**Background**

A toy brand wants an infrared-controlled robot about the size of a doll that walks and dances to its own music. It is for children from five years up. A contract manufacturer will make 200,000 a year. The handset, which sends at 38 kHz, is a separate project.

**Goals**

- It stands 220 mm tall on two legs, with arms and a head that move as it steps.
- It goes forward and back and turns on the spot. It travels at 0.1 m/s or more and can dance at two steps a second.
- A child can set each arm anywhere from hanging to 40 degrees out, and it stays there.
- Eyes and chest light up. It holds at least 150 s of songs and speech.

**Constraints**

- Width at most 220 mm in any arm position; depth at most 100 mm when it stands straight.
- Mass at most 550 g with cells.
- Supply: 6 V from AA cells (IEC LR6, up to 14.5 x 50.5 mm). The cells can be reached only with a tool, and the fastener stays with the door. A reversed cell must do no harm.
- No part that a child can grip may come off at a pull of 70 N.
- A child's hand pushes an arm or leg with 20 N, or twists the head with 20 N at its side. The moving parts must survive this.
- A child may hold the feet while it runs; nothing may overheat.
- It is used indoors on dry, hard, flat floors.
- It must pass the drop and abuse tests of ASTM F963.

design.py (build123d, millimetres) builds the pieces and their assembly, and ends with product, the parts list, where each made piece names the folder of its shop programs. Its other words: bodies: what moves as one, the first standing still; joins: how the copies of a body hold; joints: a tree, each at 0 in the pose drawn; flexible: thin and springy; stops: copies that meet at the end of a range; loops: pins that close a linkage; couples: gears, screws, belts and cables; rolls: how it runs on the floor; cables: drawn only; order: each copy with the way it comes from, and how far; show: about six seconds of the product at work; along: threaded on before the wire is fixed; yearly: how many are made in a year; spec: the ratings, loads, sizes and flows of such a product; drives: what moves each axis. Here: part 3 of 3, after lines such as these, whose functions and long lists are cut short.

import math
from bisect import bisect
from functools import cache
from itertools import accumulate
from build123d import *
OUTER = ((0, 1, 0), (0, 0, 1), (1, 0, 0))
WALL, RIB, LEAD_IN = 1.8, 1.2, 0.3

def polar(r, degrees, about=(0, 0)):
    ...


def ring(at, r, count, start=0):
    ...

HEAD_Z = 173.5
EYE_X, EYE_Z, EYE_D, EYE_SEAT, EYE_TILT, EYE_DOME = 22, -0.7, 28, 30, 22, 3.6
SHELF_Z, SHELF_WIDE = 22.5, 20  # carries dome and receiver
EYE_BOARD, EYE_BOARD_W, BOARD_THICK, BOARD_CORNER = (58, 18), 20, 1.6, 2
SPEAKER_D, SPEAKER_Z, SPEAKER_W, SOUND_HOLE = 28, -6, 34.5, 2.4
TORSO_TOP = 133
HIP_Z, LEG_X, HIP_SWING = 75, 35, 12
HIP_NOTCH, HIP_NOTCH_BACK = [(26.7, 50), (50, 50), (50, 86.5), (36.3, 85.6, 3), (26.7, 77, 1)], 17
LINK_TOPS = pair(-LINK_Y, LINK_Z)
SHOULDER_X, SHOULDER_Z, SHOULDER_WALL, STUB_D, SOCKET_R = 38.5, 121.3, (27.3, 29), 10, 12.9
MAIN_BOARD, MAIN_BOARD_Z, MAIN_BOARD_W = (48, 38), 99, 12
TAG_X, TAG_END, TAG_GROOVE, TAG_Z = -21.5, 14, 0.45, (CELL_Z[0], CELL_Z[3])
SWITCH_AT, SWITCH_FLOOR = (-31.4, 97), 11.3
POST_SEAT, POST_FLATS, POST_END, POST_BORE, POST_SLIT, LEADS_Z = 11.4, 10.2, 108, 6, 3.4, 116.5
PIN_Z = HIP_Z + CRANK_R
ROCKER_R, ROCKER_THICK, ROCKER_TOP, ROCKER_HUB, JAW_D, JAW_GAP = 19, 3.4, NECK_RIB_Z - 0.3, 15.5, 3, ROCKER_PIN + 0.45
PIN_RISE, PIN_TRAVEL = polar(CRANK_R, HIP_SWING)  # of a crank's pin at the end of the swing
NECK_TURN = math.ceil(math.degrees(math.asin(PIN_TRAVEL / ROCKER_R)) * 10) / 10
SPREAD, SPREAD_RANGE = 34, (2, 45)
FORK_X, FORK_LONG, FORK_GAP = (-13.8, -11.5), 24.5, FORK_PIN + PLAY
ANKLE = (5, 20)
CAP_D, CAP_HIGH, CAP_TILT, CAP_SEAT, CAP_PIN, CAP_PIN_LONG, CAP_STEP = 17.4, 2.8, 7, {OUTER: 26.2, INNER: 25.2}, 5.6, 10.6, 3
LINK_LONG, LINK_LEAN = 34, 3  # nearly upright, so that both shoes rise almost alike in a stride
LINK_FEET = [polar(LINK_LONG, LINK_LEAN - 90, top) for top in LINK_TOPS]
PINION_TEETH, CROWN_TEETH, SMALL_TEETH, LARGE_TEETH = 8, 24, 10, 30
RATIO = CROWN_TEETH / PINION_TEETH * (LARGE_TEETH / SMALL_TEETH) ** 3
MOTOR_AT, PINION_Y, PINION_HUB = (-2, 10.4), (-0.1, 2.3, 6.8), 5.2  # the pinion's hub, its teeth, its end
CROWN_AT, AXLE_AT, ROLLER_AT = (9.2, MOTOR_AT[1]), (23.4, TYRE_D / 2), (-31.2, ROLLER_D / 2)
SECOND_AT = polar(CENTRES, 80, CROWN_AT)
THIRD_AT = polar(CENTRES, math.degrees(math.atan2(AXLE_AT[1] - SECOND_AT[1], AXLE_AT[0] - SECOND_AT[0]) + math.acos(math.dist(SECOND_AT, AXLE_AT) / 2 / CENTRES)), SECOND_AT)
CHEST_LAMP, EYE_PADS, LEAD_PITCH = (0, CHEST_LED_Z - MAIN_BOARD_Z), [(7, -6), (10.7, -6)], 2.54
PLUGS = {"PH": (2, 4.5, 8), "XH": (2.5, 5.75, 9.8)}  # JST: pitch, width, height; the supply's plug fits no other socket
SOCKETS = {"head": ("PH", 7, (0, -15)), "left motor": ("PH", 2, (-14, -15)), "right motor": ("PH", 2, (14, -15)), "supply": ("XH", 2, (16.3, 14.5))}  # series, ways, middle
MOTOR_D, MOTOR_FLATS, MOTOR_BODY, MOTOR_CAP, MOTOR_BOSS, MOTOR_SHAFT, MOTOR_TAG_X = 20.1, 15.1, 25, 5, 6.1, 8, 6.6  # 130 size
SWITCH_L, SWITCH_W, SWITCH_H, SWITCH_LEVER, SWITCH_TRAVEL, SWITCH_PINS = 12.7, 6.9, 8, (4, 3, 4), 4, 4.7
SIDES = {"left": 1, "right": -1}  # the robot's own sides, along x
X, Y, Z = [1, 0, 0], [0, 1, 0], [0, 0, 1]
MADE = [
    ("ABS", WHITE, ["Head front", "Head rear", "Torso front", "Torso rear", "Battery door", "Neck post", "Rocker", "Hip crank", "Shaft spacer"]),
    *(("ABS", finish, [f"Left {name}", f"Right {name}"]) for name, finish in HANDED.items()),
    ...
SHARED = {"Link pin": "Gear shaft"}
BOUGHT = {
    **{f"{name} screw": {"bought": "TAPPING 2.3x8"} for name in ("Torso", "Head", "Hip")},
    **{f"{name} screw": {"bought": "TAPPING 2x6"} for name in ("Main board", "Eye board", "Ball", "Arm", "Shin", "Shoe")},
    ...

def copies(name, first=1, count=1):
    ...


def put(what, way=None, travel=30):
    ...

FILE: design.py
def hinge(name, on, at, axis, span=None, **more):
    return {"name": name, "type": "hinge", "on": on, "moves": more.pop("moves", name), "at": list(at), "axis": list(axis), **({"range": list(span)} if span else {}), **more}

def wire(colour, *points):
    """A lead of 28 AWG through (body, x, y, z), or (body, x, y, z, direction)."""
    near = [(Vector(points[max(k - 1, 0)][1:4]), Vector(points[min(k + 1, len(points) - 1)][1:4])) for k in range(len(points))]
    return {"d": 0.9, "finish": f"{colour} plastic", "through": [[p[0], list(p[1:4]), list(p[4] if len(p) > 4 else (b - a).normalized())] for p, (a, b) in zip(points, near)]}


def socket_pin(name, k):
    series, count, (u, v) = SOCKETS[name]
    pitch, _, high = PLUGS[series]
    return "torso", -u - (k - (count - 1) / 2) * pitch, high - MAIN_BOARD_W, MAIN_BOARD_Z + v


def swung_in(group, lift):
    """Its forks are set on the cranks' pins while it leans back; it is then tipped forward into its half bearing."""
    return {**put(group), "turn": {"at": [0, 0, PIN_Z], "axis": X, "angle": -TIP_BACK}, "path": [[0, *polar(lift, 90 - TIP_BACK)], [0, 60, 0]]}


def link_angle(hip):
    """How far a leg's links swing with it."""
    stride = Vector(ANKLE[0], ANKLE[1] - HIP_Z).rotate(Axis.Z, hip).X - ANKLE[0]
    swing = math.degrees(math.asin((polar(LINK_LONG, LINK_LEAN)[1] + stride) / LINK_LONG)) - LINK_LEAN
    return math.copysign(math.ceil(abs(swing) * 10) / 10, swing)


AHEAD, BEHIND, DOWN, RIGHTWARD = (0, -1, 0), (0, 1, 0), (0, 0, -1), (-1, 0, 0)
ARM_SWING = round(math.degrees(math.atan2(PIN_TRAVEL, SHOULDER_Z - HIP_Z - PIN_RISE)), 1)
SWING, TIP_BACK = (-HIP_SWING, HIP_SWING), 30
LINK_SWING = [link_angle(end) for end in SWING]
TOY_PULL, CHILD_HAND = 70, 20  # N: the pull that no part of a toy may come off at, and a child's hand on a limb
MOTOR_RATED, MOTOR_STALL, MOTOR_RPM, EFFICIENCY = 0.0007, 0.0036, 8000, 0.55  # N m; the controller pulses the motors down to this speed, for 0.11 m/s

PLUG_COPIES, CONTACT_COPIES = ["Head plug-1", "Supply plug-1", *copies("Two-way plug", 1, 2)], [*copies("Bridge contact", 1, 2), "Middle contact-1", "Terminal contact-1", "Plus terminal-1"]

bodies = {"torso": ["Torso front-1"], "switch": ["Switch lever-1"],
          "head": ["Head front-1", "Head rear-1", "Visor-1", "Crown plate-1", "Crown dome-1", "Eye board-1", "Infrared receiver-1", "Speaker-1", "Neck post-1", "Rocker-1", "Cable tie-1",
                   *copies("Eye diffuser", 1, 2), *copies("Ear cap", 1, 2), *copies("Eye LED", 1, 2), *copies("Eye board screw", 1, 2), *copies("Head screw", 1, 4)]}
joints = [hinge("neck", "torso", (0, 0, TORSO_TOP), Z, (-NECK_TURN, NECK_TURN), moves="head"),
          {"name": "switch", "type": "slide", "on": "torso", "moves": "switch", "at": [SWITCH_AT[0], SWITCH_FLOOR, SWITCH_AT[1]], "axis": Z, "range": [0, SWITCH_TRAVEL], "holds_by": ["Switch lever-1", "Switch-1"]}]
joins = [["Visor-1", "Head front-1", "glue"], ["Chest lens-1", "Torso front-1", "glue"], ["Speaker-1", "Head rear-1", "glue"], ["Infrared receiver-1", "Head front-1", "glue"], ["Rocker-1", "Neck post-1", "glue"],
         *([name, "Head front-1", "glue"] for name in copies("Eye diffuser", 1, 2)), *([name, "Eye board-1", "solder"] for name in copies("Eye LED", 1, 2)),
         *([name, "Main board-1", "solder"] for name in ["Chest LED-1", *PLUG_COPIES]), ["Door nut-1", "Torso rear-1", "press"], ["Retaining washer-1", "Battery door-1", "press"],
         *([name, "Torso rear-1", "snap"] for name in CONTACT_COPIES)]  # each contact's sprung barbs catch in its guides
stops = [{"joint": "neck", "at": end, "between": ["Neck post-1", "Torso front-1"]} for end in (-NECK_TURN, NECK_TURN)]
loops, couples, drives, wheels, cables, limbs = [], [], [], [], [], {}

for n, (name, way) in enumerate(SIDES.items(), 1):
    one = lambda piece: f"{piece}-{n}"
    two = lambda piece: copies(piece, 2 * n - 1, 2)
    three = lambda piece: copies(piece, 3 * n - 2, 3)
    own = lambda piece: f"{name.title()} {piece}-1"
    x, out, into, side = way * LEG_X, (way, 0, 0), (-way, 0, 0), f"{name} "
    bodies |= {side + body: members for body, members in {
        "lever": [one("Arm lever")],
        "shoulder": [own("ball front"), own("ball rear"), one("Friction ring"), one("Clutch ring"), one("Ball screw")],
        "arm": [own("arm front"), own("arm rear"), one("Arm pivot"), *three("Arm screw")],
        "leg": [own("leg outer"), own("leg inner"), one("Hip crank"), one("Hip screw"), *two("Shin screw"), one("Ankle cap"), one("Inner ankle cap")],
        "front link": two("Parallel link")[:1], "rear link": two("Parallel link")[1:],
        "shoe": [own("shoe outer"), own("shoe inner"), one("Case base"), one("Case cover"), one("Motor"), one("Suppressor"), *two("Shoe screw"), *three("Case screw"), *two("Gear shaft"), *two("Case pin"), *two("Link pin")],
        "axle": [one("Drive axle"), one("Axle gear"), *two("Wheel"), *two("Tyre")],
        "third gear": two("Cluster gear")[1:], "second gear": two("Cluster gear")[:1], "crown gear": [one("Crown gear")],
        "rotor": [one("Motor shaft"), one("Motor pinion")], "roller": [one("Idler roller")]}.items()}
    joints += [
        hinge(side + "hip", "torso", (x, 0, HIP_Z), X, SWING, moves=side + "leg", holds_by="load"),  # swung by the shoe's pull on the floor
        *(hinge(side + link, "torso", (x, *top), X, LINK_SWING) for link, top in zip(("front link", "rear link"), LINK_TOPS)),
        hinge(side + "shoe", side + "front link", (x, *LINK_FEET[0]), X, (-end for end in LINK_SWING[::-1])),
        hinge(side + "shoulder", "torso", (way * SHOULDER_X, 0, SHOULDER_Z), X, (-ARM_SWING, ARM_SWING), moves=side + "lever"),
        hinge(side + "clutch", side + "lever", (way * SHOULDER_X, 0, SHOULDER_Z), X, moves=side + "shoulder", holds_by=[one("Clutch ring"), one("Arm lever")]),
        hinge(side + "spread", side + "shoulder", (way * SHOULDER_X, 0, SHOULDER_Z), (0, -way, 0), (end - SPREAD for end in SPREAD_RANGE), moves=side + "arm", holds_by=[one("Friction ring"), one("Arm pivot")]),
        *(hinge(side + body, side + "shoe", (x, *at), X) for body, at in (("axle", AXLE_AT), ("third gear", THIRD_AT), ("second gear", SECOND_AT), ("crown gear", CROWN_AT), ("roller", ROLLER_AT))),
        hinge(side + "rotor", side + "shoe", (x, *MOTOR_AT), Y)]
    loops += [
        {"between": [side + "rear link", side + "shoe"], "at": [x, *LINK_FEET[1]], "axis": X},
        {"type": "slot", "between": [side + "shoe", side + "leg"], "at": [x + way * (CAP_SEAT[OUTER] - CAP_PIN_LONG + 2), *ANKLE], "axis": X, "along": Z},  # the ankle
        {"type": "slot", "between": [side + "lever", side + "leg"], "at": [way * (SHOULDER_X + sum(FORK_X) / 2), 0, PIN_Z], "axis": X, "along": Z},
        {"type": "slot", "between": [side + "leg", "head"], "at": [way * ROCKER_R, 0, HIP_Z + PIN_RISE], "axis": [way * ROCKER_R, 0, PIN_RISE], "along": [-way * PIN_RISE, 0, ROCKER_R]}]
    stage = -LARGE_TEETH / SMALL_TEETH
    couples += [
        {"follows": side + "third gear", "drive": side + "axle", "ratio": stage, "between": [two("Cluster gear")[1], one("Axle gear")]},
        {"follows": side + "second gear", "drive": side + "third gear", "ratio": stage, "between": two("Cluster gear")},
        {"follows": side + "crown gear", "drive": side + "second gear", "ratio": stage, "between": [one("Crown gear"), two("Cluster gear")[0]]},
        {"follows": side + "rotor", "drive": side + "crown gear", "ratio": CROWN_TEETH / PINION_TEETH, "between": [one("Motor pinion"), one("Crown gear")]}]
    stops += [{"joint": side + "spread", "at": end - SPREAD, "between": [one("Arm pivot"), own("ball front")]} for end in SPREAD_RANGE]
    stops += [{"joint": side + "hip", "at": end, "between": [own("leg inner"), link]} for end, link in zip(SWING, two("Parallel link")[::-1])]
    drives += [{"joint": side + "axle", "by": [one("Motor"), one("Motor shaft")], "rated": round(MOTOR_RATED * RATIO * EFFICIENCY, 3), "peak": round(MOTOR_STALL * RATIO * EFFICIENCY, 2), "speed": round(6 * MOTOR_RPM / RATIO), "brake": False}]
    wheels += [[side + "axle", two("Tyre")[0]], [side + "roller", one("Idler roller")]]
    joins += [[one("Motor pinion"), one("Motor shaft"), "press"], [one("Axle gear"), one("Drive axle"), "press"], [one("Suppressor"), one("Motor"), "solder"], [one("Hip crank"), own("leg inner"), "glue"],
              *([wheel, other, "press"] for wheel, tyre in zip(two("Wheel"), two("Tyre")) for other in (one("Drive axle"), tyre)),
              [one("Ankle cap"), own("leg outer"), "glue"], [one("Inner ankle cap"), own("leg inner"), "glue"]]
    limbs[name] = {"leg": [
        {"group": side + "motor", "steps": [put([one("Motor"), one("Motor shaft")]), put(one("Motor pinion"), BEHIND, 10), put(one("Suppressor"), AHEAD, 10)]},
        {"group": side + "geared axle", "steps": [put(one("Drive axle")), put(one("Axle gear"), RIGHTWARD)]},
        *({"group": f"wheel {wheel}", "steps": [put(wheel), put(tyre, (to, 0, 0), 10)]} for wheel, tyre, to in zip(two("Wheel"), two("Tyre"), (1, -1))),
        {"group": side + "drive", "steps": [
            put(one("Case base")), put(two("Gear shaft") + two("Case pin"), X), put(f"@{side}geared axle", X), put(two("Cluster gear")[1], X), put(f"@{side}motor", X), put([one("Crown gear"), one("Idler roller")], X),
            put(two("Cluster gear")[0], X), put(one("Case cover"), X), put(three("Case screw"), X), *(put(f"@wheel {wheel}", (to, 0, 0), 10) for wheel, to in zip(two("Wheel"), (1, -1)))]},
        {"group": side + "foot", "steps": [
            put(own("shoe outer")), put(f"@{side}drive", into, 45), put(two("Link pin"), into), put(two("Parallel link"), into), put(own("shoe inner"), into, 40), put(two("Shoe screw"), into)]},
        {"group": side + "whole leg", "steps": [
            put(own("leg outer")), put(f"@{side}foot", into, 50), put(own("leg inner"), into, 50), put(two("Shin screw"), into), put(one("Hip screw"), out),
            put(one("Ankle cap"), out, 15), put(one("Inner ankle cap"), into, 15), put(one("Hip crank"), into, 15)]}], "arm": [
        {"group": side + "ball", "steps": [put(own("ball front")), put(one("Arm pivot"), BEHIND, 10), put(one("Friction ring"), BEHIND, 15), put(own("ball rear"), BEHIND, 20), put(one("Ball screw"), BEHIND, 20),
                                           put(one("Clutch ring"), into, 10), put(one("Arm lever"), into, 10)]},
        {"group": side + "whole arm", "steps": [put(own("arm front")), put(f"@{side}ball", BEHIND), put(own("arm rear"), BEHIND), put(three("Arm screw"), BEHIND, 20)]}]}
    for k, colour in enumerate(("red", "black")):  # both drives lie the same way, so red is on the same tag of both motors
        e, tag = k - 0.5, MOTOR_TAG_X * (2 * k - 1)
        end = [(side + "shoe", x - way * 7.5, -33.5, 12), (side + "shoe", x + way * 2, -34.5, 12)] if way * tag > 0 else [(side + "shoe", x - way * 9.3, -32, 11, out)]
        cables.append(wire(colour, (*socket_pin(side + "motor", k), BEHIND), ("torso", way * 12 - e, 6.8, 77, DOWN), ("torso", way * 13.5, 3.4 + e, 69.6),  # behind the hip shaft
                           ("torso", way * 18.5, 2.3 + e, 67.9, out), ("torso", way * 23.5, 1.2 + e, 67.8),  # over the spacer's strut, through the notch and the leg's window
                           (side + "leg", x - way * 6.5, e, 66.3), (side + "leg", x - way * 2.5, 1 + e, 60, DOWN), (side + "leg", x - way * 4, 2 + e, 47, DOWN),  # between the links
                           (side + "shoe", x - way * 1.3, 3.1 + e, 36, DOWN), (side + "shoe", x - way * 3, 0.3 + e, 29.6 - e), (side + "shoe", x - way * 8.2, -5.6 + e, 24.4 - e),
                           (side + "shoe", x - way * 11.8, -12, 16.5 + e), (side + "shoe", x - way * 11.8, -26, 13 + e, AHEAD), *end,  # along the inner side of the gear case
                           (side + "shoe", x + tag, MOTOR_AT[0] - MOTOR_BODY - 3, MOTOR_AT[1], BEHIND)))

# Supply: 4 x AA, 6 V, 2 A at most; the switch lies in the plus lead and stops everything; a MOSFET against a reversed pack and a resettable fuse of 1.5 A follow on the main board.
#   6 V rail: a bridge driver for each motor (1.8 A, with its own dead time; a motor takes 0.28 A, and its own fuse of 0.35 A opens at the 1 A of a stall), and three LEDs of 15 mA on two transistors.
#   3.3 V rail, from a regulator of 1 A: the controller, the infrared receiver, the voice chip with 170 s of songs and speech, and its amplifier for the speaker (0.4 A at its peaks).
#   Leads: two down each leg to its motor; seven through the neck (receiver 3, eyes 2, speaker 2). Each harness is laid in with its plug on. There are no brakes or encoders.
#   The infrared handset is a controller in a case of its own, and is left out.
#   The head's leads are tied above the neck post; a dab of hot glue holds each motor's leads to its gear case, and isn't drawn
HEAD_LEADS = [
    *((colour, (k - 1) * -LEAD_PITCH, 0, HEAD_Z + SHELF_Z - 4, Z) for k, colour in enumerate(("orange", "black", "yellow"))),
    *((colour, -u, BOARD_THICK - EYE_BOARD_W, HEAD_Z + EYE_Z + v, AHEAD) for colour, (u, v) in zip(("red", "blue"), EYE_PADS)),
    *((colour, u, SPEAKER_W - 3.8, HEAD_Z + SPEAKER_Z - 8.9, BEHIND) for colour, u in (("white", -1.4), ("green", 1.4)))]
HEAD_PINS = (0, 1, 3, 4, 2, 5, 6)  # each lead's place in the plug
for k, (colour, *end), (u, v) in zip(HEAD_PINS, HEAD_LEADS, [*ring((0, 0), 1.1, 3, 0), (0, 0), *ring((0, 0), 1.1, 3, 60)]):  # behind the rocker, and in at the post's slit
    cables.append(wire(colour, (*socket_pin("head", k), BEHIND), ("torso", 1.6 * u, 12.3 + v, 95, Z), ("torso", u, 12.3 + v, LEADS_Z - 8, Z), ("head", 0.9 * u, 6, LEADS_Z + v, AHEAD),
                       ("head", u, v, LEADS_Z + 6, Z), ("head", u, v, TORSO_TOP + 11, Z), ("head", *end)))


def service_loop(k):
    """Slack that lies on the battery box, so that the supply is plugged in with the back 70 mm off."""
    r, y, z = 4.5 - 1.5 * k, HIP_NOTCH_BACK - 1.5, 108.5
    return [("torso", -8, y, z + r, X), ("torso", 14, y, z + r, X), ("torso", 14 + r, y, z, DOWN), ("torso", 14, y, z - r, RIGHTWARD), ("torso", -8, y, z - r, RIGHTWARD),
            ("torso", -14 - 2 * k, 7, z), (*socket_pin("supply", k), AHEAD)]


PIN_END = SWITCH_FLOOR - WALL - SWITCH_H - 3.2
cables += [
    wire("red", ("torso", TAG_X, TAG_END, TAG_Z[0], AHEAD), ("torso", TAG_X - 0.5, 11, 84, Z), ("torso", -30, 7, 88), ("torso", SWITCH_AT[0], -4, 89), ("torso", SWITCH_AT[0], -6, 95), ("torso", SWITCH_AT[0], PIN_END, SWITCH_AT[1], BEHIND)),
    wire("red", ("torso", SWITCH_AT[0], PIN_END, SWITCH_AT[1] + SWITCH_PINS, AHEAD), ("torso", SWITCH_AT[0], -4, 106, Z), ("torso", SWITCH_AT[0], 2, 109, BEHIND), ("torso", -26, 12, 109, X), *service_loop(1)),
    wire("black", ("torso", TAG_X, TAG_END, TAG_Z[1], AHEAD), ("torso", TAG_X + 4, 9.5, 115.5, X), *service_loop(0))]

order = [
    *limbs["left"]["leg"], *limbs["right"]["leg"], *limbs["left"]["arm"], *limbs["right"]["arm"],
    {"group": "eyes", "steps": [put("Eye board-1"), put(copies("Eye LED", 1, 2), AHEAD, 10)]},
    {"group": "crown", "steps": [put("Crown plate-1"), put("Crown dome-1", DOWN)]},
    {"group": "back of the head", "steps": [put("Head rear-1"), put("Speaker-1", AHEAD, 45)]},
    {"group": "whole head", "steps": [
        put("Head front-1"), put(copies("Eye diffuser", 1, 2), AHEAD, 20), put("Visor-1", AHEAD, 25), put("@eyes", BEHIND, 35), put(copies("Eye board screw", 1, 2), BEHIND),
        put(["@crown", "Infrared receiver-1"], BEHIND, 40), put([*copies("Ear cap", 1, 2), "Neck post-1"], BEHIND), {"put": ["Cable tie-1"], "in_place": "tied"},
        put("@back of the head", BEHIND, 40), put(copies("Head screw", 1, 4), BEHIND, 40), put("Rocker-1", DOWN, 15)]},
    {"group": "legs", "steps": [
        put("@left whole leg"), put(["Hip shaft-1", *copies("Link shaft", 1, 2)], RIGHTWARD, 40), put("Shaft spacer-1", RIGHTWARD, 70), put("Shaft spacer-2", RIGHTWARD, 50), put("@right whole leg", RIGHTWARD, 40)]},
    {"group": "controller", "steps": [put("Main board-1"), put(PLUG_COPIES, BEHIND, 10), put("Chest LED-1", AHEAD, 10)]},
    {"group": "back", "steps": [put("Torso rear-1"), put("Door nut-1", AHEAD), put(CONTACT_COPIES, BEHIND, 25), put(["Switch-1", "Switch lever-1"], AHEAD, 20)]},
    {"group": "door", "steps": [put("Battery door-1"), put("Retaining washer-1", AHEAD, 15)]},
    put("Torso front-1"), put("Chest lens-1", AHEAD, 20), put("@controller", BEHIND), put(copies("Main board screw", 1, 2), BEHIND),
    put("@legs", BEHIND, 60), swung_in("@left whole arm", 9), swung_in("@right whole arm", 9), swung_in("@whole head", 5),
    put("@back", BEHIND, 60), put(copies("Torso screw", 1, 4), BEHIND, 40),
    {"put": ["Cell-4"], "path": [[0, 5.3, 0], [0, 2, -1.6], [0, 20, 0]]}, put(copies("Cell", 1, 3), BEHIND, 20),
    {"put": ["@door"], "path": [[0, 0, -2.2], [0, 15, 0]]}, put("Door screw-1", BEHIND, 15)]

product = {
    "name": "Infrared walking and dancing toy robot",
    "yearly": 200000,
    "pieces": {**{name: {"folder": SHARED.get(name, name).lower().replace(" ", "_"), "material": material, "finish": finish, **({"flexible": True} if material == "spring steel" else {})}
                  for material, finish, names in MADE for name in names}, **BOUGHT},
    "bodies": bodies, "joins": joins, "joints": joints, "stops": stops, "loops": loops, "couples": couples, "drives": drives, "cables": cables, "order": order,
    "rolls": {"along": list(AHEAD), "wheels": wheels},
    "show": [
        {"move": {"switch": SWITCH_TRAVEL}, "light": True, "seconds": 0.4},
        *({"move": {"left hip": swing, "roll": 25 * (k + 1)}, "seconds": 0.7} for k, swing in enumerate(SWING * 2)),
        {"move": {"left hip": 0, "left spread": SPREAD_RANGE[0] - SPREAD, "right spread": SPREAD_RANGE[0] - SPREAD}, "seconds": 0.8},
        *({"move": {"left hip": swing, "roll": 50 - 50 * k}, "seconds": 0.7} for k, swing in enumerate(SWING)),
        {"move": {"left hip": 0, "left spread": 0, "right spread": 0}, "seconds": 0.7}],
    "spec": {"size": [190, 86, 220], "grams": 420, "volts": 6,
             "loads": [{"on": "Neck post-1", "newtons": TOY_PULL, "way": Z},
                       {"on": "Left leg inner-1", "newtons": TOY_PULL, "way": X, "at": [LEG_X, 0, HIP_Z]},
                       {"on": "Left ball front-1", "newtons": TOY_PULL, "way": X, "at": [SHOULDER_X, 0, SHOULDER_Z]},
                       {"joint": "left hip", "newtons": CHILD_HAND}, {"joint": "left spread", "newtons": CHILD_HAND}]},
}
